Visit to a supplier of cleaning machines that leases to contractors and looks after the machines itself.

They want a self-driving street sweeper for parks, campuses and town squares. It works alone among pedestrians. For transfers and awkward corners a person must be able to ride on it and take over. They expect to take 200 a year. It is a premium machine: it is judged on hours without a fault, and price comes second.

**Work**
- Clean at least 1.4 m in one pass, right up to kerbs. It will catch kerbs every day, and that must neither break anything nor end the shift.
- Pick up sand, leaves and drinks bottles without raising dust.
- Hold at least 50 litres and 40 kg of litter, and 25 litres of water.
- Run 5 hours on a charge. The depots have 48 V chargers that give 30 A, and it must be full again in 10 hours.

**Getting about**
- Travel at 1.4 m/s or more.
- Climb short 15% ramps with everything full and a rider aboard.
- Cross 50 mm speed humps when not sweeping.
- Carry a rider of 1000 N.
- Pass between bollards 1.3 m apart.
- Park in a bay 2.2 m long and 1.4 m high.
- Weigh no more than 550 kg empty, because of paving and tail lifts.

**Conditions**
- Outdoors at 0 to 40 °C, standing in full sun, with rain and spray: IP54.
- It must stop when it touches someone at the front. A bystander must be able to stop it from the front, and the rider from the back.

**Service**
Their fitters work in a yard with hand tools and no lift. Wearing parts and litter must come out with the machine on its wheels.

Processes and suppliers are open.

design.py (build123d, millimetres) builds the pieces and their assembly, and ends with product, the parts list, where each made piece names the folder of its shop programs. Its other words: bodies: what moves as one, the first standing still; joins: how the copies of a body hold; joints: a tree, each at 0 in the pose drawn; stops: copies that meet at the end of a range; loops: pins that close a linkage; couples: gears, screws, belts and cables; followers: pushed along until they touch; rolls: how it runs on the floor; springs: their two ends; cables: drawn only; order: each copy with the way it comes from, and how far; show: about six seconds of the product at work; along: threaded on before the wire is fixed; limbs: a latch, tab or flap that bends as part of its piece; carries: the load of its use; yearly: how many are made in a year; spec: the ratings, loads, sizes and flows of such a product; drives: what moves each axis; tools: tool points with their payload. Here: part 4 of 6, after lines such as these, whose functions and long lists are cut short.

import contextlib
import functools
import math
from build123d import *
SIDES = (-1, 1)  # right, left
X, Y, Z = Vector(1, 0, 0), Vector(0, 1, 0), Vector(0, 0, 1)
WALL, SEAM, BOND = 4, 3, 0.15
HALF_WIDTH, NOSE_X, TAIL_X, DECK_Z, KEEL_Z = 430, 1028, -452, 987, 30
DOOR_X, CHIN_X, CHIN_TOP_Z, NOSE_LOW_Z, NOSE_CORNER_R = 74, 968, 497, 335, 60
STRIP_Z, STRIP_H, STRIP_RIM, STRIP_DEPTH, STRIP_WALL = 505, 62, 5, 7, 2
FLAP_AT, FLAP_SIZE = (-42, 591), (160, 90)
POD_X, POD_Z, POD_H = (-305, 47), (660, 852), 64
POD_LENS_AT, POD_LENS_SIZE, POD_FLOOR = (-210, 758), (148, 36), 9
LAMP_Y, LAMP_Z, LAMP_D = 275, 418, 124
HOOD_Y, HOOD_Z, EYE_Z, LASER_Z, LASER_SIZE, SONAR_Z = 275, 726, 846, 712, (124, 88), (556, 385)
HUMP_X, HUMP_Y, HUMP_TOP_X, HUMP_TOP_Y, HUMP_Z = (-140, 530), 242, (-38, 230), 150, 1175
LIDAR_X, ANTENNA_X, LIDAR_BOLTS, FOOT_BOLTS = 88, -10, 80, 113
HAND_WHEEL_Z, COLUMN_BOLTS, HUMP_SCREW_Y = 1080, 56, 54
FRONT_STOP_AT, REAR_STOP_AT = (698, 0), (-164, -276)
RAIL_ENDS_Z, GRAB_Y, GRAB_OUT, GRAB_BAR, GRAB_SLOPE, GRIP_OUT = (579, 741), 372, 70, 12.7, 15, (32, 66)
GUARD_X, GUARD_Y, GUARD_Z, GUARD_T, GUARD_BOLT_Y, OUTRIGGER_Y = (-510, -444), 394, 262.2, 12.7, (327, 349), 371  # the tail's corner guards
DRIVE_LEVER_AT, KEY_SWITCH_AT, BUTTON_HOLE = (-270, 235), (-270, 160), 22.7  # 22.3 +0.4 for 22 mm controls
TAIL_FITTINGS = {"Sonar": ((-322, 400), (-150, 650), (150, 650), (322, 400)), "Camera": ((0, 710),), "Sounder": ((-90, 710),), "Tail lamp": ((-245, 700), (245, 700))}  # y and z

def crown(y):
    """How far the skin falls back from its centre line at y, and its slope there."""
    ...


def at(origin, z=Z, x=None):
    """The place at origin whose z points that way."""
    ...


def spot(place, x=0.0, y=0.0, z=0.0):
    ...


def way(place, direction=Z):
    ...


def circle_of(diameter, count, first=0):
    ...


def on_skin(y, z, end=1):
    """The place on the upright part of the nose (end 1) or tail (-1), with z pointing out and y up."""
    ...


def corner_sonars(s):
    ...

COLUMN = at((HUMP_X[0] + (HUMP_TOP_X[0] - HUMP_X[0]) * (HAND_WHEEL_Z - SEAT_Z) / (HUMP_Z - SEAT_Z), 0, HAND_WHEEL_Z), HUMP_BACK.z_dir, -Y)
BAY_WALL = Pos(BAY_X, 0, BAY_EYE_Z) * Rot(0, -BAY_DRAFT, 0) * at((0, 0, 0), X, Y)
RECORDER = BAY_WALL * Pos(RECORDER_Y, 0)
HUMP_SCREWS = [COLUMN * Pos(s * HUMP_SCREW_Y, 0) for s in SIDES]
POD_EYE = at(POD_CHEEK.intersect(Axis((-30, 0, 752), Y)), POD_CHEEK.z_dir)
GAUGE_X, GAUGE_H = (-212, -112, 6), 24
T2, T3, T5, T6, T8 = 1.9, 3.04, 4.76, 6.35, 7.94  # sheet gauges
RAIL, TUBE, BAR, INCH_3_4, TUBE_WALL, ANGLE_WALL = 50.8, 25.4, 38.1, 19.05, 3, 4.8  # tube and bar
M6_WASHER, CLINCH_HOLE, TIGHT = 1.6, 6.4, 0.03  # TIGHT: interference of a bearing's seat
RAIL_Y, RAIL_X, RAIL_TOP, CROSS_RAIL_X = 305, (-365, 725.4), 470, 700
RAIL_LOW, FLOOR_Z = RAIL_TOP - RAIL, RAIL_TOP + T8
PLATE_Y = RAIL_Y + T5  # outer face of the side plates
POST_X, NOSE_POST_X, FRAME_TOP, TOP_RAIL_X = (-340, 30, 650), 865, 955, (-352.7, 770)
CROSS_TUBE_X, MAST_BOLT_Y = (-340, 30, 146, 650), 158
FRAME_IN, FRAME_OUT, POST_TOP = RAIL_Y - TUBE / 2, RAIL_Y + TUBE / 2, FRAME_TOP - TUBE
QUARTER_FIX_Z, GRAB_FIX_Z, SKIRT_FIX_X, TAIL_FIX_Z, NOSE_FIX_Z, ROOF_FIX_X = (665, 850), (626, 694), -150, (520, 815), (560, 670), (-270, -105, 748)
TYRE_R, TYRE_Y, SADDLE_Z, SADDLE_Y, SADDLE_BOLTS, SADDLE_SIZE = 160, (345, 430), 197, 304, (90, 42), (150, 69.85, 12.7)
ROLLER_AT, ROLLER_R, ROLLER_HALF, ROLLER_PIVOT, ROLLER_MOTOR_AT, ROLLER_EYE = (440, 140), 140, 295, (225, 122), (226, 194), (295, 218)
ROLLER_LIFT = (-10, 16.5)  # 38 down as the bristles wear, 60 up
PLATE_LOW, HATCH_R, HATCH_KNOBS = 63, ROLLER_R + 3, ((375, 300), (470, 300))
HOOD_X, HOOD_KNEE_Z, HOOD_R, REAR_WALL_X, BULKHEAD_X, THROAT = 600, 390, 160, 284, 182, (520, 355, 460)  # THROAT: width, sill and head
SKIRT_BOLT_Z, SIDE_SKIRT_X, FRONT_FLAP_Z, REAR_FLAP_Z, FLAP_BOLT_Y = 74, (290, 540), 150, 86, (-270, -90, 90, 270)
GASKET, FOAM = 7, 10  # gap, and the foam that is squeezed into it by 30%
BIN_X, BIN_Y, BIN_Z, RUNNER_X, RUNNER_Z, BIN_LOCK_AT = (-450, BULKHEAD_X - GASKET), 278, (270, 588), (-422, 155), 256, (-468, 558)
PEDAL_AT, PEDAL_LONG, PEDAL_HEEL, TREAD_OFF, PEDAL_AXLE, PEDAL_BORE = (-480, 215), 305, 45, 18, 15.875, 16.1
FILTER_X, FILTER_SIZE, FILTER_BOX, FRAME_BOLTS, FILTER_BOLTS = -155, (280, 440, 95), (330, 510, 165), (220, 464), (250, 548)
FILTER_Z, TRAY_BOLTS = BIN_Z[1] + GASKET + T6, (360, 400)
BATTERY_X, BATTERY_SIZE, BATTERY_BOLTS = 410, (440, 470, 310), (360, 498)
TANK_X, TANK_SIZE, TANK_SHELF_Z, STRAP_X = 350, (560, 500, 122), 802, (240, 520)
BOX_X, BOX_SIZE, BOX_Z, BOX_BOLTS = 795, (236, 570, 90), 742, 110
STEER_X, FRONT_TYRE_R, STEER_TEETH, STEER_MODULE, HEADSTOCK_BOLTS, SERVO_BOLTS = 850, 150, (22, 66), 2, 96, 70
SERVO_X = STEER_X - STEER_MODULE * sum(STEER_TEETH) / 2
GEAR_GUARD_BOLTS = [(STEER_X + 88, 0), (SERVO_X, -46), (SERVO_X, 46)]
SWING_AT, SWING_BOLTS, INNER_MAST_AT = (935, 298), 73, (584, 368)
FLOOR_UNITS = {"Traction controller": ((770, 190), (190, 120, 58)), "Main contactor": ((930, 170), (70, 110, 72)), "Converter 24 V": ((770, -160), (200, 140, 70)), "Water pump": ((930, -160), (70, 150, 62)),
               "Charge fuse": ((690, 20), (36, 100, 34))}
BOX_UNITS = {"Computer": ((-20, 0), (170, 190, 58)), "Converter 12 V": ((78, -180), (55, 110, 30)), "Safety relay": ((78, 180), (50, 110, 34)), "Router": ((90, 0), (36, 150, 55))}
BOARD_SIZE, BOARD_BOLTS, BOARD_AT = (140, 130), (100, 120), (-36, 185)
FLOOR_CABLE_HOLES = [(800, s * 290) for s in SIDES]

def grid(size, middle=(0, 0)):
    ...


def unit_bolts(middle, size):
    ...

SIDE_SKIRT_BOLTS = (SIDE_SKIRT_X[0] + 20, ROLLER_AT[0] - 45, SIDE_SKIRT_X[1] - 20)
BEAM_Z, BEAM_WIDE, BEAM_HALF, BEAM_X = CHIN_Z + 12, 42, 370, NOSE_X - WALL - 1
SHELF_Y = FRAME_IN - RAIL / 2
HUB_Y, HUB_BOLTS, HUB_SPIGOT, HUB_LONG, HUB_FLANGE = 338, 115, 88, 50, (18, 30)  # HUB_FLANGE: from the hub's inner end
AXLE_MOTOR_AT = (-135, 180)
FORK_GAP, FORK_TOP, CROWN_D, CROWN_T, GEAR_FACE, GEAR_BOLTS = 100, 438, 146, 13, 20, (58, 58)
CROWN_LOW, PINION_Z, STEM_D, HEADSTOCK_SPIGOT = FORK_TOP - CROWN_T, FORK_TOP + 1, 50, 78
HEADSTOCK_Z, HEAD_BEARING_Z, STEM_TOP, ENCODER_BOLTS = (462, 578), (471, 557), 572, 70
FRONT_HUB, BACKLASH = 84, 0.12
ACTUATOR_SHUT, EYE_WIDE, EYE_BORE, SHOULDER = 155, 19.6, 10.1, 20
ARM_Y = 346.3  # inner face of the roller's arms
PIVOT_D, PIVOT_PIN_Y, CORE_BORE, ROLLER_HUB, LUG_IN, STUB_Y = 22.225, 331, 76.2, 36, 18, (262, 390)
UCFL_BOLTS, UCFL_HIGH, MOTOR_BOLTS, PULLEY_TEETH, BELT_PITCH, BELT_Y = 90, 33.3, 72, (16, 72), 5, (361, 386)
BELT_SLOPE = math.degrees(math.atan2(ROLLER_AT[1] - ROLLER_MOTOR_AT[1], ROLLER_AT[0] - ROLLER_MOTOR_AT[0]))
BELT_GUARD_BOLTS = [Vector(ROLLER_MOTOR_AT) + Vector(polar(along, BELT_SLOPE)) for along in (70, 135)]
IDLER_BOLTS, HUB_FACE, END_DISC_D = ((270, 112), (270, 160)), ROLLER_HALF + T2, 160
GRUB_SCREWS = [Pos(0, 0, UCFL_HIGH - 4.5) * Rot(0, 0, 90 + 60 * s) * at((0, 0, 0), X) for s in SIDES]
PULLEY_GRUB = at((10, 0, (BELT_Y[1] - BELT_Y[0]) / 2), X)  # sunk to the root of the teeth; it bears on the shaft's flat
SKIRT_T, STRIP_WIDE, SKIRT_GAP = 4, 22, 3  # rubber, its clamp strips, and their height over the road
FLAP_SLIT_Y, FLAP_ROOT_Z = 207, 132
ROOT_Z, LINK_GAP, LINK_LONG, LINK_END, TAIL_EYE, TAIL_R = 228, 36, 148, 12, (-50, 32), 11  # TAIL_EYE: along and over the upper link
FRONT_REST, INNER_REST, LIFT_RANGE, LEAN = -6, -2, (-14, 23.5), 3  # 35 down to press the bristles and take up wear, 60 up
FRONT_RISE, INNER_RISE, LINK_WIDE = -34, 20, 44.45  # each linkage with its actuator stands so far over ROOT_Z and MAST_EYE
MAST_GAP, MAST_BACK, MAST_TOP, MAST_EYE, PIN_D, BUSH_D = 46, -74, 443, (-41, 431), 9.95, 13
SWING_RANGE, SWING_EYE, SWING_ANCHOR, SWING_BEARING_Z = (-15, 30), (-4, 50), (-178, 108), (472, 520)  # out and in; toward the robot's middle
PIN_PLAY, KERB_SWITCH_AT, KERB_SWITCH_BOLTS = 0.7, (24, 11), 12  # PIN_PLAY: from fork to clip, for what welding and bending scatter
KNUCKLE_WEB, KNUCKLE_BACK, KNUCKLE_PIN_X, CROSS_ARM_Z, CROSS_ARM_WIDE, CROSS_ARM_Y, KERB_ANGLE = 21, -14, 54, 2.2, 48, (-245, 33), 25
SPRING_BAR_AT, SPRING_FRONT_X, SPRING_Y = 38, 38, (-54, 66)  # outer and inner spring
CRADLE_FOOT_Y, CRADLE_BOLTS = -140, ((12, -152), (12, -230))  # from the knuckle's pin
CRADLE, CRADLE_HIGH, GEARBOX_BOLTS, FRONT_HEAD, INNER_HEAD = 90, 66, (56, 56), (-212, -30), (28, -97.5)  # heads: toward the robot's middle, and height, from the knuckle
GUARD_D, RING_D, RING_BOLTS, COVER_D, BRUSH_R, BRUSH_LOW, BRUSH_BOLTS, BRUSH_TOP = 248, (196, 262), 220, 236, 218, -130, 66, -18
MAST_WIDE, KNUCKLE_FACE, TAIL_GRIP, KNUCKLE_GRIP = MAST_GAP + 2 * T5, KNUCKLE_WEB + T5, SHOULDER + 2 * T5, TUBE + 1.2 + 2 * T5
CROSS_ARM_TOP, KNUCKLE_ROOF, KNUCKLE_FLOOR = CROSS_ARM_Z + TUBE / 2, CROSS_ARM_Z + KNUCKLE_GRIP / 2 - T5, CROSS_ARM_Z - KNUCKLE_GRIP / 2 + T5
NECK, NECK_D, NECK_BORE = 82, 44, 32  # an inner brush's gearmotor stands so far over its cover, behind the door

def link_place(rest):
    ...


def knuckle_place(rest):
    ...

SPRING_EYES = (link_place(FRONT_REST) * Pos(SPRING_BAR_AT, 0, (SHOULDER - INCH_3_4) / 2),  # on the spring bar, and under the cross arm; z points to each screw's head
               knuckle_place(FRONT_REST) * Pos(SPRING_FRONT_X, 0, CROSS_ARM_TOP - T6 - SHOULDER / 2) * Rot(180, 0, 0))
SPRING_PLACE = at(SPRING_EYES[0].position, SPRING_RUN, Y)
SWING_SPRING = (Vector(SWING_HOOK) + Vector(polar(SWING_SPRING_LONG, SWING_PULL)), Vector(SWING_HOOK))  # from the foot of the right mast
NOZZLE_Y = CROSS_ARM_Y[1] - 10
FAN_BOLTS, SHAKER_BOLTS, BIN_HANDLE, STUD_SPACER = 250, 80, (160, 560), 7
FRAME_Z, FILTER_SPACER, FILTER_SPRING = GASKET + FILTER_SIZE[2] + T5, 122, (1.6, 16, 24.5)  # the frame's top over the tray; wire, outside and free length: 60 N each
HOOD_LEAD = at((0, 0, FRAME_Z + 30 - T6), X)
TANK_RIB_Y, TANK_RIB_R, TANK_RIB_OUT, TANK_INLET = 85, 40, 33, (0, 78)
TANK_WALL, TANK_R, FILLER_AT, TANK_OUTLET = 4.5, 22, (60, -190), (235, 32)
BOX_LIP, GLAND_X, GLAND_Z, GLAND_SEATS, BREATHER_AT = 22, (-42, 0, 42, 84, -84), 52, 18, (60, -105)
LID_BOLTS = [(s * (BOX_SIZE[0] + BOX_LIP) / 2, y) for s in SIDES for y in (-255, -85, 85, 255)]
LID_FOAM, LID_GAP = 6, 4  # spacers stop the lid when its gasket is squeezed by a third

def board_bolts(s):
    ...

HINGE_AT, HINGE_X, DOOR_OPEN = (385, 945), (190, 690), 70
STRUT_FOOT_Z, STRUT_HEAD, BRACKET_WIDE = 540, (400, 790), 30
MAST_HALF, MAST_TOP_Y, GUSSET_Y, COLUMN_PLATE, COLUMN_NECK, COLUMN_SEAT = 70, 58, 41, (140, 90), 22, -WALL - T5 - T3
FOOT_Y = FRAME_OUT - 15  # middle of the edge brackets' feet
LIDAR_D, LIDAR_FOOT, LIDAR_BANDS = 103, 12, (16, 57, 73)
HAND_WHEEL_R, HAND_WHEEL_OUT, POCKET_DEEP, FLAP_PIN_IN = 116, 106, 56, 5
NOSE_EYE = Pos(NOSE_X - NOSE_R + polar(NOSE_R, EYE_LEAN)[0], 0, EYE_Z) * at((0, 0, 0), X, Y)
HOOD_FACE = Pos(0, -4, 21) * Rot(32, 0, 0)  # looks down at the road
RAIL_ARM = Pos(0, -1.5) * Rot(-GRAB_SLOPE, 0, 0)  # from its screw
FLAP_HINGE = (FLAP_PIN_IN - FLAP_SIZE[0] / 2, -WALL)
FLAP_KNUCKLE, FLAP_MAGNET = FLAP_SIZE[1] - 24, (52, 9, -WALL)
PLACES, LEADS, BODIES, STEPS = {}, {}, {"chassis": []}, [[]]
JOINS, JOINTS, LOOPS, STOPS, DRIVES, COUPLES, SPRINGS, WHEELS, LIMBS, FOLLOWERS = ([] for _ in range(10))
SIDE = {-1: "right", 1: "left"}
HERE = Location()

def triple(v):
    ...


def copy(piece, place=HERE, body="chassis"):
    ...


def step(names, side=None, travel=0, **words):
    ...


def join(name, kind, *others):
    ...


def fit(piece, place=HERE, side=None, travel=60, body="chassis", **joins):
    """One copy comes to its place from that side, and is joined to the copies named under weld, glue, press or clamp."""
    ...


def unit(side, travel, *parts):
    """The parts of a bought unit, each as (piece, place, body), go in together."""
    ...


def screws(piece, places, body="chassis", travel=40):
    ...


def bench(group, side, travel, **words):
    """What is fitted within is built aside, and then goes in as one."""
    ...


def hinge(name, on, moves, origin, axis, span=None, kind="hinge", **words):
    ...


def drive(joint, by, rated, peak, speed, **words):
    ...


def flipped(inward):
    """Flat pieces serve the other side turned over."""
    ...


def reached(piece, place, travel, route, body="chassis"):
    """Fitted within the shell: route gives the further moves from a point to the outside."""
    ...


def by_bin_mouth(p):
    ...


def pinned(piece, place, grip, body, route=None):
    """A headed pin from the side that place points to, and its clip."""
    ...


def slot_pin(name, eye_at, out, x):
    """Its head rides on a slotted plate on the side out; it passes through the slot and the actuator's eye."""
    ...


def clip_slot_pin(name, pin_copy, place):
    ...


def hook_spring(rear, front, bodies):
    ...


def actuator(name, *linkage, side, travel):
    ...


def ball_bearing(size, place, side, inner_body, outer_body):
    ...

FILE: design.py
def weld_chassis():
    cross = fit("Cross rail", Pos(CROSS_RAIL_X, 0, RAIL_TOP - RAIL / 2))
    rails = [fit("Rail", Pos(0, s * RAIL_Y, RAIL_TOP - RAIL / 2), s * Y, weld=cross) for s in SIDES]
    plates = [fit(f"{SIDE[s].capitalize()} side plate", Pos(0, s * (RAIL_Y + T5 / 2), 0), -Z, weld=rail) for s, rail in zip(SIDES, rails)]
    wall = fit("Bulkhead", Pos(BULKHEAD_X, 0, 0), -Z, 430, weld=plates)
    fit("Tunnel hood", HERE, -Z, 420, weld=[*plates, wall])
    fit("Tunnel ramp", HERE, -Z, 310, weld=[*plates, wall])
    fit("Step bar", Pos(PEDAL_AT[0] + 30 + INCH_3_4 / 2, 0, PEDAL_AT[1] + TREAD_OFF + INCH_3_4 / 2), -X, 80, weld=plates)
    floor = fit("Floor plate", Pos(0, 0, RAIL_TOP), Z, weld=[*rails, cross])
    fit("Long post", at((ROLLER_EYE[0], -PLATE_Y, ROLLER_ANCHOR_Z), -Y), -Y, weld=plates[0])
    posts, top_rails, ribs = [], [], []
    for s, rail, plate in zip(SIDES, rails, plates):
        fit("Saddle", Pos(0, s * SADDLE_Y, SADDLE_Z), -Z, 140, weld=plate)
        fit("Outrigger", Pos(PEDAL_AT[0], 0, GUARD_Z - TUBE / 2) * Rot(0, 0, 90 - 90 * s), s * Y, weld=plate)
        fit("Bin runner", Pos(sum(RUNNER_X) / 2, s * RAIL_Y, RUNNER_Z) * Rot(180 if s > 0 else -90, 0, 0), -s * Y, weld=plate)
        ribs.append(fit("Floor rib", Pos(0, s * 95, 0), X, 270, weld=[floor, cross]))
        fit("Swing tab", Pos(0, 0, MAST_TOP + T8 / 2) * flipped(-s), s * Y, weld=rail)
        fit("Short post", at((SWING_AT[0] + SWING_ANCHOR[0], s * (SWING_AT[1] - SWING_ANCHOR[1]), RAIL_TOP), -Z), -Z, weld=floor)
        foot = Pos(INNER_MAST_AT[0], s * INNER_MAST_AT[1], 0)
        cheeks = [fit("Fixed cheek", foot * Pos(0, k * s * (MAST_GAP + T5) / 2, 0), s * Y, 80, weld=floor) for k in SIDES]
        fit("Mast tie", foot * MAST_TIE, -X, 30, weld=cheeks)
        row = [fit("Rear post", Pos(x, s * RAIL_Y, 0), Z, weld=rail) for x in POST_X[:2]]
        row += [fit(piece, Pos(x, s * RAIL_Y, 0), Z, weld=floor) for piece, x in (("Front post", POST_X[2]), ("Nose post", NOSE_POST_X))]
        fit("Long post", at((POST_X[2] + TUBE / 2, s * RAIL_Y, STRUT_FOOT_Z), X), X, weld=row[2])
        fit("Bin keeper", Pos(0, s * (FRAME_IN - T5 / 2), 0), -s * Y, weld=row[0])
        fit("Box shelf", Pos(0, s * SHELF_Y, BOX_Z), -s * Y, weld=row[2:])
        fit("Tank shelf", Pos(0, s * SHELF_Y, TANK_SHELF_Z), -s * Y, weld=row[1:3])
        top_rails.append(fit("Top rail", Pos(0, s * RAIL_Y, FRAME_TOP - TUBE / 2), Z, weld=row[:3]))
        for x in HINGE_X:
            fit("Hinge hook", Pos(x, 0, 0) * Rot(0, 0, 90 - 90 * s), -Z, 40, weld=top_rails[-1])
        posts += row[:2]
    fit("Bumper beam", Pos(0, 0, BEAM_Z), -Z, weld=ribs)
    fit("Filter floor", Pos(FILTER_X, 0, FILTER_Z), -X, 420, weld=posts)
    for x in CROSS_TUBE_X:
        fit("Cross tube", Pos(x, 0, FRAME_TOP - TUBE / 2), Z, weld=top_rails)
    for hole in FLOOR_CABLE_HOLES:
        fit("Floor grommet", Pos(*hole, RAIL_TOP + T8 / 2), Z, 20, snap=floor)
    fit("Throat gasket", Pos(BULKHEAD_X - FOAM, 0, 0), -X, glue=wall)


def fit_rear_axle():
    hubs = [at((0, s * HUB_Y, TYRE_R), s * Y, X) for s in SIDES]
    motor = at((AXLE_MOTOR_AT[0], 50, AXLE_MOTOR_AT[1]), Y, X)
    case, _, _, *shafts = unit(-Z, 260, ("Transaxle housing", Pos(0, 0, TYRE_R)), ("Traction motor", motor), ("Traction brake", motor * Pos(0, 0, 180)),
                               *[("Half shaft", hub, f"{SIDE[s]} wheel") for s, hub in zip(SIDES, hubs)])
    screws("Bolt M10x25", [at((x, y, SADDLE_Z - 14), -Z) for s in SIDES for x, y in grid(SADDLE_BOLTS, (0, s * SADDLE_Y))])
    for s, hub, shaft in zip(SIDES, hubs, shafts):
        body = f"{SIDE[s]} wheel"
        fit("Wheel hub", hub, s * Y, body=body)
        fit("Hub cap", hub * Pos(0, 0, HUB_LONG), s * Y, body=body)
        screws("Bolt M10x25", [hub * Pos(0, 0, HUB_LONG + T5)], body)
        _, tyre = unit(s * Y, 100, ("Rear rim", hub, body), ("Rear tyre", hub, body))
        screws("Wheel bolt M10x16", [hub * Pos(x, y, HUB_FLANGE[1] + 4) for x, y in circle_of(HUB_BOLTS, 5)], body)
        hinge(body, "chassis", body, hub.position, Y)
        drive(body, (case, shaft), 48, 140, 560, brake=True, **{"with": f"{SIDE[-s]} wheel"})  # one motor: 3.2 N m x 32 x 0.93, shared by the differential
        WHEELS.append([body, tyre])


def fit_steering():
    axis, servo, body, in_mesh = Pos(STEER_X, 0, 0), Pos(SERVO_X, 0, FLOOR_Z), "fork", Rot(0, 0, 180 / STEER_TEETH[0])
    motor = unit(Z, 50, ("Steering servo", servo), ("Servo shaft", servo * in_mesh, "pinion"))
    screws("Screw M5x16", [at((SERVO_X + x, y, RAIL_TOP), -Z) for x, y in circle_of(SERVO_BOLTS, 4, 45)])
    pinion = fit("Steering pinion", Pos(SERVO_X, 0, PINION_Z) * in_mesh, -Z, 40, "pinion")
    fit("Washer M5", at((SERVO_X, 0, PINION_Z), -Z), -Z, 10, "pinion")
    screws("Screw M5x16", [at((SERVO_X, 0, PINION_Z - 3), -Z)], "pinion")
    with bench("headstock", Z, 30):  # each cup is pressed home by its own rim and its cone laid in; the seal, pressed flush, keeps the lower one there
        stock = fit("Headstock", axis)
        for end, side, z in zip(("Lower", "Upper"), (-Z, Z), HEAD_BEARING_Z):
            seat = axis * at((0, 0, z), -side)
            join(stock, "press", unit(side, 50, (f"{end} taper bearing cone", seat, body), (f"{end} taper bearing cup", seat))[1])
        fit("Stem seal", axis * Pos(0, 0, HEADSTOCK_Z[0]), -Z, 20, press=stock)
    screws("Screw M8x20", [axis * Pos(x, y, FLOOR_Z + 12) for x, y in circle_of(HEADSTOCK_BOLTS, 4, 45)])
    fit("Gear guard", HERE, -Z, 60)
    screws("Screw M5x10", [at((x, y, RAIL_TOP - 4), -Z) for x, y in GEAR_GUARD_BOLTS])
    with bench("fork", -Z, 300):
        crown_plate = fit("Fork crown", axis * Pos(0, 0, FORK_TOP), body=body)
        stem = fit("Steering stem", axis, Z, 30, body, weld=crown_plate)
        for s in SIDES:
            fit("Fork leg", axis * Pos(0, s * (FORK_GAP + T8) / 2, 0), -Z, 30, body, weld=crown_plate)
        gear = fit("Steering gear", axis * Pos(0, 0, FORK_TOP), Z, 150, body)
        screws("Screw M8x25", [at((STEER_X + x, y, CROWN_LOW), -Z) for x, y in grid(GEAR_BOLTS)], body)
    fit("Stem nut", axis * Pos(0, 0, HEAD_BEARING_Z[1]), Z, 30, body)
    fit("Encoder magnet", axis * Pos(0, 0, STEM_TOP), Z, 20, body, glue=stem)
    fit("Steering encoder", axis * Pos(0, 0, HEADSTOCK_Z[1]), Z, 20)
    screws("Screw M4x10", [axis * Pos(x, y, HEADSTOCK_Z[1] + 4) for x, y in circle_of(ENCODER_BOLTS + 1, 3)])
    hub = at((STEER_X, 0, FRONT_TYRE_R), Y, X)
    with bench("front wheel", -Z, 80):
        centre, tyre = unit(None, 0, ("Front wheel", hub, "front wheel"), ("Front tyre", hub, "front wheel"))
        for s in SIDES:
            _, outer = ball_bearing(6204, at((STEER_X, s * (FRONT_HUB / 2 - 14), FRONT_TYRE_R), s * Y), s * Y, body, "front wheel")
            join(outer, "press", centre)
        fit("Front axle", hub, Y, 110, body)
        for s in SIDES:
            fit("Axle spacer", at((STEER_X, s * FRONT_HUB / 2, FRONT_TYRE_R), s * Y), s * Y, 20, body)
    for s in SIDES:
        screws("Bolt M10x25", [at((STEER_X, s * (FORK_GAP / 2 + T8), FRONT_TYRE_R), s * Y)], body)
    ratio = STEER_TEETH[1] / STEER_TEETH[0]
    hinge("steering", "chassis", body, (STEER_X, 0, FLOOR_Z), Z, (-80, 80))
    hinge("pinion", "chassis", "pinion", servo.position, Z)
    hinge("front wheel", body, "front wheel", hub.position, Y)
    COUPLES.append({"follows": "pinion", "drive": "steering", "ratio": -ratio, "between": [pinion, gear]})
    drive("steering", motor, 68, 130, 90)  # 1.27 N m x 20 x 3 x 0.9
    WHEELS.append(["front wheel", tyre])


ROLLER_ANCHOR_Z = ROLLER_EYE[1] + ACTUATOR_SHUT + 18

def fit_skirt(s, y):
    fit("Side skirt", at((0, s * (y + SKIRT_T / 2), SKIRT_BOLT_Z), -Y, X), s * Y, 20)
    fit("Skirt strip", at((0, s * (y + SKIRT_T + T5 / 2), SKIRT_BOLT_Z), -Y, X), s * Y, 20)
    screws("Screw M6x16", [at((bolt, s * (y + SKIRT_T + T5), SKIRT_BOLT_Z), s * Y) for bolt in SIDE_SKIRT_BOLTS])


def fit_roller_bearing(s, y):
    seat = at((ROLLER_AT[0], s * y, ROLLER_AT[1]), -s * Y, s * X)
    unit(-s * Y, 30, ("Flange bearing housing", seat, "roller arms"), ("Flange bearing insert", seat, "roller"))
    screws("Bolt M10x20", [seat * Pos(k * UCFL_BOLTS / 2, 0, 12) for k in SIDES], "roller arms")
    return seat


def lock_roller_bearing(s, seat):
    for grub in GRUB_SCREWS:
        reached("Grub screw", seat * grub * Pos(0, 0, 14.995), 8, lambda p: [Z * 110, s * Y * 150], "roller")


def fit_roller_hub(s, piece, travel):
    end = at((ROLLER_AT[0], 0, ROLLER_AT[1]), s * Y, X)
    with bench(f"{SIDE[s]} roller hub", -Y, travel):
        hub = fit("Roller hub", end * Pos(0, 0, HUB_FACE), body="roller")
        fit("End disc", end * Pos(0, 0, ROLLER_HALF), -s * Y, 50, "roller")
        stub = fit(piece, end, s * Y, 50, "roller")
        fit("Drive lug pin", at(spot(end, -45, 0, HUB_FACE - LUG_IN), X), X, 95, "roller", press=[hub, stub])
    return stub


def fit_roller():
    arms, (x, z), pivot = "roller arms", ROLLER_AT, Vector(ROLLER_PIVOT[0], 0, ROLLER_PIVOT[1])
    axis, rotor = at((x, 0, z), Y, X), at((ROLLER_MOTOR_AT[0], ARM_Y, ROLLER_MOTOR_AT[1]), Y, X) * Rot(0, 0, -BELT_SLOPE)
    anchor, eye_at = (Vector(ROLLER_EYE[0], -ARM_Y - T8 - SHOULDER / 2, high) for high in (ROLLER_ANCHOR_Z, ROLLER_EYE[1]))
    for flap, wall, out, high in (("Rear flap", REAR_WALL_X, -1, REAR_FLAP_Z), ("Front flap", HOOD_X, 1, FRONT_FLAP_Z)):
        fit(flap, at((wall + out * (T2 + SKIRT_T) / 2, 0, high), X, Y), out * X, 20)
        fit("Flap strip", at((wall + out * (T2 / 2 + SKIRT_T + T5 / 2), 0, high), X, Y), out * X, 20)
        screws("Screw M6x12", [at((wall - out * T2 / 2, y, high), -out * X) for y in FLAP_BOLT_Y])
    fit_skirt(1, PLATE_Y)
    for s in SIDES:
        fit("Pivot bush", at(pivot + Y * s * PLATE_Y, s * Y), s * Y, 30)
    shaft = fit("Pivot shaft", at(pivot, Y, X), Y, 730, arms)
    for s, piece in zip(SIDES, ("Lift arm", "Motor arm")):
        with bench(f"{SIDE[s]} roller arm", s * Y, 220):
            arm = fit(piece, Pos(0, s * (ARM_Y + T8 / 2), 0), body=arms)
            hub = fit("Arm hub", at(pivot + Y * s * (PLATE_Y + 4), s * Y, X), -s * Y, 30, arms, weld=arm)
            if s < 0:
                lift_pin = slot_pin("roller lift", eye_at, Y, Z)
            else:
                seat = fit_roller_bearing(s, ARM_Y)
                motor = unit(-Y, 60, ("Roller motor", rotor, arms), ("Roller motor shaft", rotor, "roller rotor"))
                screws("Small washer M6", [rotor * Pos(a, b, T8) for a, b in circle_of(MOTOR_BOLTS, 4, 45)], arms)
                screws("Button screw M6x20", [rotor * Pos(a, b, T8 + M6_WASHER) for a, b in circle_of(MOTOR_BOLTS, 4, 45)], arms)
                pulley = rotor * Pos(0, 0, BELT_Y[0] - ARM_Y)
                small = fit("Motor pulley", pulley, Y, 50, "roller rotor")
                screws("Grub screw", [pulley * PULLEY_GRUB * Pos(0, 0, -0.005)], "roller rotor", 10)
        fit("Spring pin 8x40", at(pivot + Vector(-20, s * PIVOT_PIN_Y, 0), X), X, 45, arms, press=[hub, shaft])
    stub = fit_roller_hub(1, "Drive stub", 820)
    lock_roller_bearing(1, seat)
    large = fit("Roller pulley", axis * Pos(0, 0, BELT_Y[0]), Y, 60, "roller")
    fit("Spring pin 8x40", at((x - 20, STUB_Y[1] + 6, z), X), X, 45, "roller", press=[large, stub])
    belt, = step([copy("Roller belt", HERE, arms)], in_place="wound")  # it is slipped over the pulleys while the motor is slid forward
    fit("Belt guard", Pos(0, ARM_Y + T8, 0), Y, 70, arms)
    screws("Screw M5x10", [at((p.X, ARM_Y + T8 + 4, p.Y), Y) for p in BELT_GUARD_BOLTS], arms, 70)
    actuator("roller lift", "chassis", anchor, arms, eye_at, pivot, -Y, ROLLER_LIFT, -X, side=-Y, travel=60)
    screws("Shoulder screw", [at(anchor - Y * SHOULDER / 2, -Y)])
    clip_slot_pin("roller lift", *lift_pin)

    # The roller is changed through the right door with the robot on its wheels: two knobs and two screws free all that follows
    fit("Roller brush", axis * Rot(0, 0, -22.5), -Y, 720, "roller")
    fit_roller_hub(-1, "Idler stub", 150)
    with bench("roller hatch", None, 0, path=[[0, -4, 0], [8, 0, -45], [0, -120, 0]]):  # freed, it sinks on its skirt, and passes under the inner brush's mast
        fit("Roller hatch", Pos(0, -PLATE_Y - T5 / 2, 0))
        fit_skirt(-1, PLATE_Y + T5)
    screws("Hatch knob", [at((u, -PLATE_Y - T5, v), -Y) for u, v in HATCH_KNOBS])
    with bench("idler arm", -Y, 100):
        fit("Idler arm", Pos(0, -ARM_Y - 1.5 * T8, 0), body=arms)
        seat = fit_roller_bearing(-1, ARM_Y + T8)
    screws("Screw M8x16", [at((u, -ARM_Y - 2 * T8, v), -Y) for u, v in IDLER_BOLTS], arms)
    lock_roller_bearing(-1, seat)
    hinge("roller arms", "chassis", arms, pivot, -Y, ROLLER_LIFT)
    hinge("roller", arms, "roller", (x, 0, z), -Y)
    hinge("roller rotor", arms, "roller rotor", rotor.position, -Y)
    COUPLES.append({"follows": "roller rotor", "drive": "roller", "between": [small, large], "belt": belt})
    drive("roller", motor, 10.2, 20, 4000)  # 2.4 N m x 4.5 x 0.95; the tips run at 9.8 m/s, and the climb to the chute's lip takes 3


def fit_links(name, s, foot, rest, mast):
    """Two parallel links, and the actuator that pushes the upper one's tail down. The head's weight keeps the actuator's upper pin at the top of its slots."""
    upper, lower = foot * link_place(rest), foot * Pos(0, 0, -LINK_GAP) * link_place(rest)
    anchor, tail = spot(foot, MAST_EYE[0], 0, MAST_EYE[1]), spot(upper, TAIL_EYE[0], 0, TAIL_EYE[1])
    for place, body in ((lower, name + " lower link"), (upper, name + " upper link")):
        with bench(body, X, 130):
            link = fit("Lift link", place, body=body)
            if place is upper:
                for k in SIDES:
                    fit("Link tail", place * Pos(0, k * (SHOULDER + T5) / 2, 0), way(place), 30, body, weld=link)
                if mast != "chassis":
                    fit("Spring bar", place * Pos(SPRING_BAR_AT, 0, -(INCH_3_4 + T8) / 2) * flipped(-s), -way(place), 30, body, weld=link)
                actuator(name + " lift", mast, anchor, body, tail, upper.position, -Y, LIFT_RANGE, X, side=Z, travel=40)
                pinned("Tail pin", at(tail + Y * s * TAIL_GRIP / 2, s * Y, Z), TAIL_GRIP, body)
            for x in (0, LINK_LONG):
                fit("Link bush", at(spot(place, x, 0.3 - MAST_GAP / 2), Y), Y, 50, body, press=link)
        pinned("Link pin", at(place.position + Y * s * MAST_WIDE / 2, s * Y, Z), MAST_WIDE, mast)
        hinge(body, mast, body, place.position, -Y, LIFT_RANGE)
    for k in SIDES:
        fit("Eye spacer", at(anchor + Y * k * SHOULDER / 2, k * Y), -X, 50, name + " lift case")
    pinned("Link pin", at(anchor + Y * s * MAST_WIDE / 2, s * Y, Z), MAST_WIDE, name + " lift case")


def pin_knuckle(name, s, knuckle):
    body = name + " knuckle"
    for drop in (0, LINK_GAP):
        pinned("Link pin", at(knuckle.position + Vector(0, s * MAST_WIDE / 2, -drop), s * Y, X), MAST_WIDE, body)
    hinge(body, name + " upper link", body, knuckle.position, Y, LIFT_RANGE)
    LOOPS.append({"between": [name + " lower link", body], "at": triple(knuckle.position - Z * LINK_GAP), "axis": triple(Y)})


def weld_cradle(head, carrier, body):
    cradle = fit("Cradle", head, X, 30, body, weld=carrier)
    fit("Cradle end", head * Pos(0, -CRADLE / 2, 0), way(head, -Y), 30, body, weld=cradle)


def fit_brush(name, s, head, body, neck=0):
    """The gearmotor in a cradle whose underside lies neck over head, and the brush: under a fixed guard disc, or with a neck under a cover."""
    brush, up, seat = name + " brush", way(head), head * Pos(0, 0, neck + T3)
    under = lambda x, y, z: head * Pos(x, y, z) * Rot(180, 0, 0)
    motor = unit(up, 70, ("Brush gearmotor", seat, body), ("Brush shaft", seat, brush))
    if neck:
        screws("Button screw M6x12", [under(x, y, neck) for x, y in grid(GEARBOX_BOLTS)], body)
        with bench(name + " spindle", -up, 40):
            fit("Brush spindle", head, body=brush)
            fit("Brush cover", head, up, neck + 20, brush)
            screws("Button screw M6x12", [head * Pos(x, y) for x, y in circle_of(BRUSH_BOLTS, 3)], brush)
    else:
        with bench(name + " guard", -up, 50):
            fit("Guard disc", head, body=body)
            fit("Guard ring", head * Pos(0, 0, -T3), -up, 50, body)
            screws("Button screw M4x12", [head * Pos(x, y) for x, y in circle_of(RING_BOLTS, 8)], body, 14)
        screws("Button screw M6x16", [under(x, y, -T3) for x, y in grid(GEARBOX_BOLTS)], body)
        fit("Brush hub", head, -up, 40, brush)
    LEADS[brush] = seat
    fit("Washer M8", under(0, 0, neck - 35), -up, neck + 10, brush)
    screws("Screw M8x16", [under(0, 0, neck - 39)], brush, neck + 40)
    bristles = fit("Side brush", head, -up, 40, brush)
    screws("Screw M6x20", [under(x, y, BRUSH_TOP - 12) for x, y in circle_of(BRUSH_BOLTS, 3, 60)], brush)
    hinge(brush, body, brush, head.position, up * -s)
    drive(brush, motor, 6.5, 14, 540)  # 0.32 N m x 30 x 0.68
    return bristles


def inner_foot(s):
    return Pos(INNER_MAST_AT[0], s * INNER_MAST_AT[1], INNER_RISE)


def fit_inner_head(s):
    name = f"{SIDE[s]} inner"
    knuckle, body = inner_foot(s) * knuckle_place(INNER_REST), name + " knuckle"
    head = knuckle * Pos(KNUCKLE_FACE + CRADLE / 2, -s * INNER_HEAD[0], INNER_HEAD[1]) * Rot(0, 0, 90 + 90 * s)
    with bench(name + " head", -Z, 130):
        weld_cradle(head * Pos(0, 0, NECK), fit("Knuckle", knuckle, body=body), body)
        bristles = fit_brush(name, s, head, body, NECK)
    pin_knuckle(name, s, knuckle)
    corner, (y0, y1) = f"{SIDE[s]} flap corner", sorted((s * FLAP_SLIT_Y, s * RAIL_Y))
    LIMBS.append({"name": corner, "of": "Front flap-1", "box": [[y0, -FRONT_FLAP_Z, -SKIRT_T], [y1, FLAP_ROOT_Z - FRONT_FLAP_Z, SKIRT_T]],
                  "at": [HOOD_X + T2 / 2, s * FLAP_SLIT_Y, FLAP_ROOT_Z], "axis": triple(Y), "range": [0, 55]})
    FOLLOWERS.append({"joint": corner, "between": [corner, bristles], "toward": -1})


MAST_TIE = Pos(MAST_BACK + T5 / 2 + 1, 0, 360)


def fit_cross_arm(name, s, root):
    """Both springs hold it on its stop, the outer pushing and the inner pulling: 195 N x (54 + 66) = 23 N m. The brush's friction asks 13 N m at its rated torque."""
    body, arm, knuckle, inward = name + " knuckle", name + " cross arm", root * knuckle_place(FRONT_REST), -s
    up, ahead, rib_z = way(knuckle), way(knuckle, X), CROSS_ARM_Z - T6 / 2
    lying = lambda x, z: knuckle * Pos(x, 0, z) * flipped(inward)
    with bench(body, X, 60):
        tongue = fit("Knuckle tongue", lying(0, KNUCKLE_FLOOR - T5 / 2), body=body)
        cheeks = [fit("Knuckle cheek", knuckle * Pos(0, k * (MAST_GAP + T5) / 2), k * Y, 20, body, weld=tongue) for k in (inward, s)]
        fit("Knuckle plate", lying(0, KNUCKLE_ROOF + T5 / 2), up, 20, body, weld=cheeks)
        switch = knuckle * Pos(KERB_SWITCH_AT[0], inward * KERB_SWITCH_AT[1], KNUCKLE_FLOOR)
        fit("Kerb switch", switch, ahead, 70, body)
        screws("Screw M3x10", [switch * at((0, k * KERB_SWITCH_BOLTS / 2, -T5), -Z) for k in SIDES], body)
    pin_knuckle(name, s, knuckle)
    with bench(arm, ahead, 70):
        plate = fit("Cross arm", lying(KNUCKLE_PIN_X, CROSS_ARM_TOP - T6 / 2), body=arm)
        boss = fit("Cross arm boss", knuckle * Pos(KNUCKLE_PIN_X, 0, CROSS_ARM_Z - TUBE / 2), -up, 20, arm, weld=plate)
        fit("Cross arm rib", lying(KNUCKLE_PIN_X, rib_z), -up, 30, arm, weld=plate)
        fit("Knuckle bush", knuckle * Pos(KNUCKLE_PIN_X, 0, CROSS_ARM_Z - TUBE / 2 - 0.4), up, 35, arm, press=[plate, boss])
        fit("Mist nozzle", knuckle * at((KNUCKLE_PIN_X + (CROSS_ARM_WIDE - T5) / 2, inward * NOZZLE_Y, rib_z), -X, -Z), ahead, 20, arm)
    pinned("Knuckle pin", knuckle * Pos(KNUCKLE_PIN_X, 0, CROSS_ARM_Z + KNUCKLE_GRIP / 2) * Rot(0, 0, 180), KNUCKLE_GRIP, body)
    for piece, y in zip(("Push spring", "Pull spring"), SPRING_Y):
        beside, ends = root * Pos(0, inward * y), (name + " upper link", arm)
        spring = fit(piece, beside * SPRING_PLACE, Y * math.copysign(1, inward * y), 30, ends[0])
        for end, place in zip(ends, SPRING_EYES):
            screws("Shoulder screw", [beside * place * Pos(0, 0, SHOULDER / 2)], end)
        SPRINGS.append({"copy": spring, **{word: [end, triple((beside * place).position)] for word, end, place in zip(("from", "to"), ends, SPRING_EYES)}})
    hinge(name + " kerb", body, arm, spot(knuckle, KNUCKLE_PIN_X), up * s, (0, KERB_ANGLE))
    STOPS.extend({"joint": name + " kerb", "at": angle, "between": [plate, cheek]} for angle, cheek in zip((0, KERB_ANGLE), cheeks))


def fit_front_arm(s):
    name, foot, inward = f"{SIDE[s]} front", Pos(SWING_AT[0], s * SWING_AT[1], 0), -s
    mast, root = name + " mast", foot * Pos(0, 0, FRONT_RISE)
    housing = fit("Swing housing", foot, Z, 20)
    screws("Screw M6x16", [foot * Pos(x, y, FLOOR_Z + 10) for x, y in circle_of(SWING_BOLTS, 4, 45)])
    rings = [ball_bearing(6005, foot * Pos(0, 0, SWING_BEARING_Z[0]), -Z, mast, "chassis")]
    fit("Bearing spacer", foot * Pos(0, 0, SWING_BEARING_Z[0] + 12), Z, 60, mast)
    rings.append(ball_bearing(6005, foot * Pos(0, 0, SWING_BEARING_Z[1]), Z, mast, "chassis"))
    join(housing, "press", *(outer for _, outer in rings))
    anchor, eye_at = (spot(foot, x, inward * y, MAST_TOP - SHOULDER / 2) for x, y in (SWING_ANCHOR, SWING_EYE))
    with bench(mast, -Z, 70):
        cap = fit("Mast cap", foot * Pos(0, 0, MAST_TOP + T8 / 2) * flipped(inward), body=mast)
        fit("Swing post", foot, Z, 20, mast, weld=cap)
        cheeks = [fit("Swing cheek", foot * Pos(0, k * (MAST_GAP + T5) / 2, 0), -Z, 20, mast, weld=cap) for k in SIDES]
        fit("Mast tie", foot * MAST_TIE, -X, 30, mast, weld=cheeks)
        fit_links(name, s, root, FRONT_REST, mast)
        fit_cross_arm(name, s, root)
        swing_pin = slot_pin(name + " swing", eye_at, Z, -X)
    fit("Washer M10", foot * Pos(0, 0, SWING_BEARING_Z[1] + 12), Z, 10, mast)
    screws("Bolt M10x20", [foot * Pos(0, 0, SWING_BEARING_Z[1] + 14.5)], mast)
    actuator(name + " swing", "chassis", anchor, mast, eye_at, foot.position, Z * inward, SWING_RANGE, Y * inward, side=-Z, travel=60)
    screws("Shoulder screw", [at(anchor - Z * SHOULDER / 2, -Z)])
    clip_slot_pin(name + " swing", *swing_pin)
    hook_spring(*(spot(foot, end.X, inward * end.Y, MAST_TOP + T8 / 2) for end in SWING_SPRING), ("chassis", mast))
    hinge(mast, "chassis", mast, spot(foot, z=FLOOR_Z), Z * inward, SWING_RANGE)


def fit_front_head(s):
    name, arm, inward = f"{SIDE[s]} front", f"{SIDE[s]} front cross arm", -s
    pivot = Pos(SWING_AT[0], s * SWING_AT[1], FRONT_RISE) * knuckle_place(FRONT_REST) * Pos(KNUCKLE_PIN_X, 0)
    head = pivot * Pos((CROSS_ARM_WIDE + CRADLE) / 2, inward * FRONT_HEAD[0], FRONT_HEAD[1]) * Rot(0, 0, 90 + 90 * s)
    with bench(name + " head", way(pivot, X), 160):
        sole = fit("Cradle foot", pivot * Pos(0, 0, CROSS_ARM_TOP + T3 / 2) * flipped(inward), body=arm)
        weld_cradle(head, [sole, fit("Cradle gusset", pivot * Pos(0, inward * FRONT_HEAD[0]), way(pivot), 20, arm, weld=sole)], arm)
        fit_brush(name, s, head, arm)
    screws("Screw M6x12", [pivot * Pos(x, inward * y, CROSS_ARM_TOP + T3) for x, y in CRADLE_BOLTS], arm)


def clinch_nuts(places, sheet):
    for place in places:
        fit("Clinch nut", place, way(place), 10, press=sheet)


def fit_filter():
    tray = Pos(FILTER_X, 0, FILTER_Z)
    frame, posts = tray * Pos(0, 0, FRAME_Z), [tray * Pos(x, y) for x, y in grid(FRAME_BOLTS)]
    with bench("filter", None, 0, path=[[-19.5, 0, 0], [0, 0, -185], [-520, 0, 0]]):
        plate = fit("Filter tray", tray)
        fit("Filter gasket", tray * Pos(0, 0, -T6), -Z, 20, glue=plate)
        fit("Filter gasket", tray * Pos(0, 0, FOAM), Z, 20, glue=plate)
        fit("Panel filter", tray * Pos(0, 0, GASKET), Z, 30)
        screws("Filter spacer", posts, travel=20)
        fit("Shaker frame", frame * Pos(0, 0, -T5), Z, 30)
        screws("Filter spring", [post * Pos(0, 0, FRAME_Z) for post in posts], travel=25)
        screws("Washer M6", [post * Pos(0, 0, FILTER_SPACER) for post in posts], travel=10)
        screws("Screw M6x130", [post * Pos(0, 0, FILTER_SPACER + M6_WASHER) for post in posts], travel=135)
        fit("Shaker motor", frame, Z, 20)
        screws("Screw M5x10", [frame * Pos(k * SHAKER_BOLTS / 2, 0, 6) for k in SIDES])
    for x, y in grid(TRAY_BOLTS)[:2]:
        reached("Bail screw", tray * at((x, y, -T6), -Z), 30, lambda p: [X * -200])


def fit_fan():
    floor = Pos(FILTER_X, 0, FILTER_Z + T6)
    top = floor * Pos(0, 0, FILTER_BOX[2])
    studs = [at((x, y, FILTER_Z), -Z) for x, y in grid(TRAY_BOLTS, (FILTER_X, 0))[2:]]
    for piece, z in (("Stud spacer", 0), ("Washer M6", STUD_SPACER), ("Button screw M6x16", STUD_SPACER + M6_WASHER)):
        screws(piece, [stud * Pos(0, 0, z) for stud in studs], travel=20)
    with bench("filter hood", Z, 380):
        hood = fit("Filter hood", floor)
        clinch_nuts([top * at((x, y, -T3), -Z) for x, y in circle_of(FAN_BOLTS, 4, 45)], hood)
        for k in SIDES:
            end = floor * Pos(k * (FILTER_BOX[0] - T3) / 2, 0, 0)
            fit("Hood grommet", end * HOOD_LEAD, k * X, 12, snap=fit("Filter hood end", end, k * X, 20, weld=hood))
    screws("Screw M6x10", [floor * Pos(x, y, T3) for x, y in grid(FILTER_BOLTS)])
    fan = unit(-X, 340, ("Fan housing", top), ("Fan impeller", top, "fan"))
    screws("Screw M5x10", [top * Pos(x, y, 5) for x, y in circle_of(FAN_BOLTS, 4, 45)])
    hinge("fan", "chassis", "fan", spot(top, z=100), Z)
    drive("fan", fan, 0.95, 2, 18000)


def fit_battery_and_tank():
    step([copy("Battery", Pos(BATTERY_X, 0, FLOOR_Z))], path=[[-15, 0, 0], [0, 700, 0]])  # by the left door, with its latch strike off
    screws("Screw M8x12", [Pos(x, y, FLOOR_Z + 4) for x, y in grid(BATTERY_BOLTS, (BATTERY_X, 0))])
    seat = Pos(TANK_X, 0, TANK_SHELF_Z + T2)
    with bench("tank", X, 730):
        fit("Tank tray", seat)
        tank = fit("Water tank", seat, Z, 50)
    for x in STRAP_X:
        fit("Tank strap", seat * Pos(x - TANK_X, 0), Z, 170)
        screws("Screw M6x12", [seat * Pos(x - TANK_X, s * SHELF_Y, T2) for s in SIDES])
    fit("Tank cap", seat * Pos(*FILLER_AT, TANK_SIZE[2]), Z, 20, press=tank)
    for piece, (x, z) in (("Tank outlet", TANK_OUTLET), ("Tank inlet", TANK_INLET)):
        fit(piece, seat * at((x, -TANK_SIZE[1] / 2, z), -Y), -Y, 20, press=tank)


def fit_units(units, base):
    for piece, (middle, size) in units.items():
        fit(piece, base * Pos(*middle), Z, 30)
        screws("Screw M5x10", [base * Pos(x, y, 4) for x, y in unit_bolts(middle, size)])


def fit_electronics():
    box = Pos(BOX_X, 0, BOX_Z)
    floor = box * Pos(0, 0, T3)
    fit_units(FLOOR_UNITS, Pos(0, 0, FLOOR_Z))
    with bench("electronics box", X, 340):
        tray = fit("Box tray", box)
        clinch_nuts([box * at((x, y, 0), -Z) for unit in BOX_UNITS.values() for x, y in unit_bolts(*unit)] + [box * at((x, y, BOX_SIZE[2] - T3), -Z) for x, y in LID_BOLTS], tray)
        ends = [fit("Box end", box * Pos(0, s * (BOX_SIZE[1] - T3) / 2, 0), s * Y, 20, weld=tray) for s in SIDES]
        for s, end in zip(SIDES, ends):
            for x in GLAND_X:
                fit("Cable gland", box * at((x, s * (BOX_SIZE[1] - T3) / 2, GLAND_Z), Y, X), s * Y, 12, snap=end)
            for x, y in board_bolts(s):
                fit("Standoff", box * Pos(x, y), -Z, 20, press=tray)
            fit("Brush board", box * Pos(BOARD_AT[0], s * BOARD_AT[1], 12) * Rot(0, 0, 90 - 90 * s), Z, 100)
            screws("Screw M3x6", [box * Pos(x, y, 13.6) for x, y in board_bolts(s)])
        fit("Breather", box * Pos(*BREATHER_AT, T3 / 2), -Z, 12, snap=tray)
        fit_units(BOX_UNITS, floor)
    screws("Screw M6x10", [floor * Pos(x, y) for x, y in grid((BOX_BOLTS, 2 * SHELF_Y))])
    lid = box * Pos(0, 0, BOX_SIZE[2] + LID_GAP)
    screws("Lid spacer", [lid * Pos(x, y, -LID_GAP) for x, y in LID_BOLTS], travel=10)
    with bench("box lid", Z, 20):
        fit("Lid gasket", lid, -Z, 20, glue=fit("Box lid", lid))
    screws("Screw M5x16", [lid * Pos(x, y, T2) for x, y in LID_BOLTS])


def bracket(piece, origin, normal, toward, panel_copy):
    """Bonded to the panel; gives the place of the screw that holds it to the frame."""
    fit(piece, at(origin, normal.cross(toward), normal), -toward, 20, glue=panel_copy)
    return at(Vector(origin) + normal * T3, normal)


def screw_brackets(places):
    for place in places:
        screws("Screw M6x30", [place], travel=34)  # threads in both walls of the tube


def roof_brackets(panel_copy, xs):
    return [bracket("Roof bracket", (x, s * FRAME_OUT, FRAME_TOP - TUBE / 2), s * Y, Z, panel_copy) for x in xs for s in SIDES]


def fit_control(x, y, *parts):
    back, lean = crown(y)
    seat = Pos(x, y, DECK_Z - back) * Rot(-lean, 0, 0)
    unit(way(seat), 50, *((part, seat * Pos(0, 0, BOND)) for part in parts))
    fit("Stop nut", seat * Pos(0, 0, -WALL - 6.03), -way(seat), 45)


def fit_roof():
    with bench("sensor mast", Z, 30):
        mast = fit("Sensor mast", Pos(LIDAR_X, 0, FRAME_TOP))
        gussets = [fit("Column gusset", Pos(0, s * GUSSET_Y, 0), -Z, 30, weld=mast) for s in SIDES]
        plate = fit("Column plate", COLUMN * Pos(0, 0, COLUMN_SEAT), way(COLUMN), 20, weld=gussets)
        for place in HUMP_SCREWS:
            fit("Column pad", place * Pos(0, 0, -WALL), way(COLUMN), 20, weld=plate)
        step([copy("Column unit", COLUMN), copy("Column shaft", COLUMN, "hand wheel")], path=[triple(way(COLUMN) * -90), [0, 0, -120]])
        screws("Button screw M6x16", [COLUMN * Pos(x, y, COLUMN_SEAT + T3) for x, y in circle_of(COLUMN_BOLTS, 4, 45)])
    screws("Screw M6x30", [Pos(x, s * MAST_BOLT_Y, FRAME_TOP + T3) for x in CROSS_TUBE_X[1:3] for s in SIDES])
    with bench("deck", None, 0, path=[[0, 0, 25], [-92, 0, 0], [0, 0, 260]]):
        deck = fit("Deck")
        fixings = roof_brackets(deck, ROOF_FIX_X[1:])
        fit_control(*FRONT_STOP_AT, "Front stop body", "Front stop head")
        fit_control(*REAR_STOP_AT, "Rear stop body", "Rear stop head")
    screw_brackets(fixings)
    with bench("rear cover", Z, 60):
        fixings = roof_brackets(fit("Rear cover"), ROOF_FIX_X[:1])
        fit_control(*DRIVE_LEVER_AT, "Drive lever")
        fit_control(*KEY_SWITCH_AT, "Key switch")
    screw_brackets(fixings)
    with bench("hump", None, 0, path=[triple(way(COLUMN) * 85), [0, 0, 200]]):
        hump = fit("Hump")
        fit("Antenna", Pos(ANTENNA_X, 0, HUMP_Z), Z, 20, glue=hump)
        fit("Depth camera", BAY_WALL, way(BAY_WALL), 20, glue=hump)
        fit("Driving recorder", RECORDER, way(RECORDER), 20, glue=hump)
    screws("Washer M6", HUMP_SCREWS, travel=10)  # these two screws and the lidar's three hold the hump to the mast
    screws("Button screw M6x16", [place * Pos(0, 0, M6_WASHER) for place in HUMP_SCREWS])
    fit("Hand wheel", COLUMN, way(COLUMN), 40, "hand wheel")
    screws("Screw M8x16", [COLUMN * Pos(0, 0, 73)], "hand wheel")
    lidar = Pos(LIDAR_X, 0, HUMP_Z + LIDAR_FOOT)
    with bench("lidar", Z, 30):
        fit("Lidar foot", Pos(LIDAR_X, 0, HUMP_Z))
        unit(Z, 20, ("Lidar base", lidar), ("Lidar window", lidar), ("Lidar cap", lidar))
        screws("Button screw M6x20", [at((LIDAR_X + x, y, HUMP_Z), -Z) for x, y in circle_of(LIDAR_BOLTS, 3)])
    screws("Button screw M4x20", [lidar * Pos(x, y) for x, y in circle_of(FOOT_BOLTS, 3)], travel=100)
    hinge("hand wheel", "chassis", "hand wheel", COLUMN.position, way(COLUMN))  # it has no stops; its encoder commands the steering servo
    for s in SIDES:
        for z in TAIL_FIX_Z:
            fit("Tail bracket", at((POST_X[0], s * FRAME_OUT, z), s * Z, s * Y), -X, 40)
            screw_brackets([at((POST_X[0], s * (FRAME_OUT + T3), z), s * Y)])


def bonded(piece, place, to, body="chassis", side=1):
    # Bought fittings are bedded in sealant; the clips and ring nuts that they come with are left out
    return fit(piece, place, way(place) * side, 40, body, glue=to)


def fit_nose():
    with bench("nose", X, 260):
        nose = fit("Nose")
        chin = fit("Chin", HERE, X, 30)
        for s in SIDES:
            bonded("Chin strap", on_skin(s * 150, NOSE_LOW_Z) * Pos(0, 0, -WALL - 0.04), [nose, chin], side=-1)
            lamp = on_skin(s * LAMP_Y, LAMP_Z)
            join(unit(way(lamp), 50, ("Headlamp", lamp), ("Headlamp lens", lamp))[0], "glue", nose)
            hood = on_skin(s * HOOD_Y, HOOD_Z)
            bonded("Sonar", hood * HOOD_FACE, bonded("Sonar hood", hood, nose))
            for place in corner_sonars(s):
                bonded("Sonar", place, chin)
        for z in SONAR_Z:
            bonded("Sonar", on_skin(0, z), nose)
        bonded("Camera", NOSE_EYE * Pos(0, 0, 16), bonded("Camera hood", NOSE_EYE, nose))
        bonded("Front laser", on_skin(0, LASER_Z) * Pos(0, 0, -POCKET_DEEP), bonded("Laser pocket", on_skin(0, LASER_Z), nose, side=-1))
        fit("Bumper strip", HERE, X, 30, glue=chin)
        fixings = [bracket("Nose bracket", (NOSE_POST_X, s * FRAME_OUT, z), s * Y, X, nose) for z in NOSE_FIX_Z for s in SIDES]
    screw_brackets(fixings)


def flank(s, x, z, out=0):
    """The place on the side of the body, with its x forward and its z pointing out."""
    return at((x, s * (HALF_WIDTH + out), z), s * Y, X)


def strip_place(s):
    return Pos(0, 0, STRIP_Z) * flipped(-s) * Pos(0, 0, -STRIP_Z)


def fit_quarter(s):
    side = SIDE[s].capitalize()
    with bench(f"{SIDE[s]} quarter", s * Y, 160):
        skin = fit(f"{side} quarter")
        with bench(f"{SIDE[s]} pod", s * Y, 40):
            pod = fit(f"{side} pod")
            lamp = bonded("Pod lamp", flank(s, *POD_LENS_AT, POD_H - WALL), pod, side=-1)
            bonded("Pod lens", flank(s, *POD_LENS_AT, POD_H), lamp)
            mirrored = lambda v: Vector(v.X, -s * v.Y, v.Z)
            bonded("Camera", at(mirrored(spot(POD_EYE, z=BOND)), mirrored(way(POD_EYE))), pod)
        join(pod, "glue", skin)
        strip = fit("Short strip", strip_place(s), s * Y, 30, glue=skin)
        bonded("Charge gauge", flank(s, sum(GAUGE_X[:2]) / 2, STRIP_Z, STRIP_WALL - STRIP_DEPTH), strip)
        bonded("Gauge lens", flank(s, sum(GAUGE_X[1:]) / 2, STRIP_Z, STRIP_WALL - STRIP_DEPTH + 1.5), strip)
        feet = [on_skin(s * GRAB_Y, z, -1) for z in RAIL_ENDS_Z]
        with bench(f"{SIDE[s]} grab rail", way(feet[0]), 20):
            grip = fit("Grab rail", feet[0])
            for k, foot in zip(SIDES, feet):
                fit("Rail arm", foot * RAIL_ARM, k * Z, 20, weld=grip)
        fit("Rail bracket", Pos(0, 0, sum(RAIL_ENDS_Z) / 2) * flipped(s), -way(feet[0]), 10)
        screws("Button screw M6x16", [foot * at((0, 0, -WALL - BOND - T5), -Z) for foot in feet], travel=24)
        if s < 0:
            port = flank(s, *FLAP_AT)
            with bench("charging port", Y, 30):
                pocket = fit("Charge pocket", port)
                bonded("Charge socket", port * Pos(0, 0, 3 - WALL - POCKET_DEEP), pocket)
                magnets = [fit("Flap magnet", port * Pos(FLAP_MAGNET) * Pos(0, 0, -3), -Y, 10, glue=pocket)]
                with bench("flap", -Y, 20):
                    magnets.append(fit("Flap magnet", port * Pos(FLAP_MAGNET), Y, 10, "flap", glue=fit("Charge flap", port, body="flap")))
                fit("Flap pin", at(spot(port, FLAP_HINGE[0], -40, FLAP_HINGE[1]), Z), Z, 90, glue=pocket)
            join(pocket, "glue", skin)
            hinge("flap", "chassis", "flap", spot(port, FLAP_HINGE[0], 0, FLAP_HINGE[1]), -Z, (0, 90), holds_by=magnets)
        fixings = [bracket("Side bracket", (POST_X[1] + TUBE / 2, s * RAIL_Y, z), X, s * Y, skin) for z in QUARTER_FIX_Z]
        fixings.append(bracket("Side bracket", (POST_X[0] - TUBE / 2, s * RAIL_Y, QUARTER_FIX_Z[1]), -X, s * Y, skin))
        on_rail = bracket("Side bracket", (SKIRT_FIX_X, s * RAIL_Y, RAIL_TOP), Z, s * Y, skin)
    for place in fixings[:2]:  # from the doorway
        reached("Screw M6x30", place, 70, lambda p: [s * Y * 200])
    screw_brackets(fixings[2:] + [at((POST_X[0] - TUBE / 2 - T5, s * RAIL_Y, z), -X) for z in GRAB_FIX_Z])  # from the open tail
    reached("Screw M6x10", on_rail, 16, by_bin_mouth)


def fit_rear_panel():
    with bench("rear panel", None, 0, path=[[-19, 0, 0], [0, 0, 130], [-100, 0, 0]]):
        tail = fit("Rear panel")
        for piece, places in TAIL_FITTINGS.items():
            for y, z in places:
                bonded(piece, on_skin(y, z, -1), tail)
    for place in [on_skin(s * FOOT_Y, z, -1) for s in SIDES for z in TAIL_FIX_Z]:
        screws("Washer M6", [place], travel=10)
        screws("Button screw M6x16", [place * Pos(0, 0, M6_WASHER)])

def fit_corner_guards():
    for k, s in enumerate(SIDES, 1):
        fit("Tube plug", at((PEDAL_AT[0], s * OUTRIGGER_Y, GUARD_Z - TUBE / 2), s * Y, X), s * Y, 20, press=f"Outrigger-{k}")
        fit("Corner guard", Pos(0, 0, GUARD_Z + GUARD_T / 2) * flipped(s), -X, 70)
        screws("Button screw M6x20", [Pos(PEDAL_AT[0], s * y, GUARD_Z + GUARD_T) for y in GUARD_BOLT_Y], travel=24)
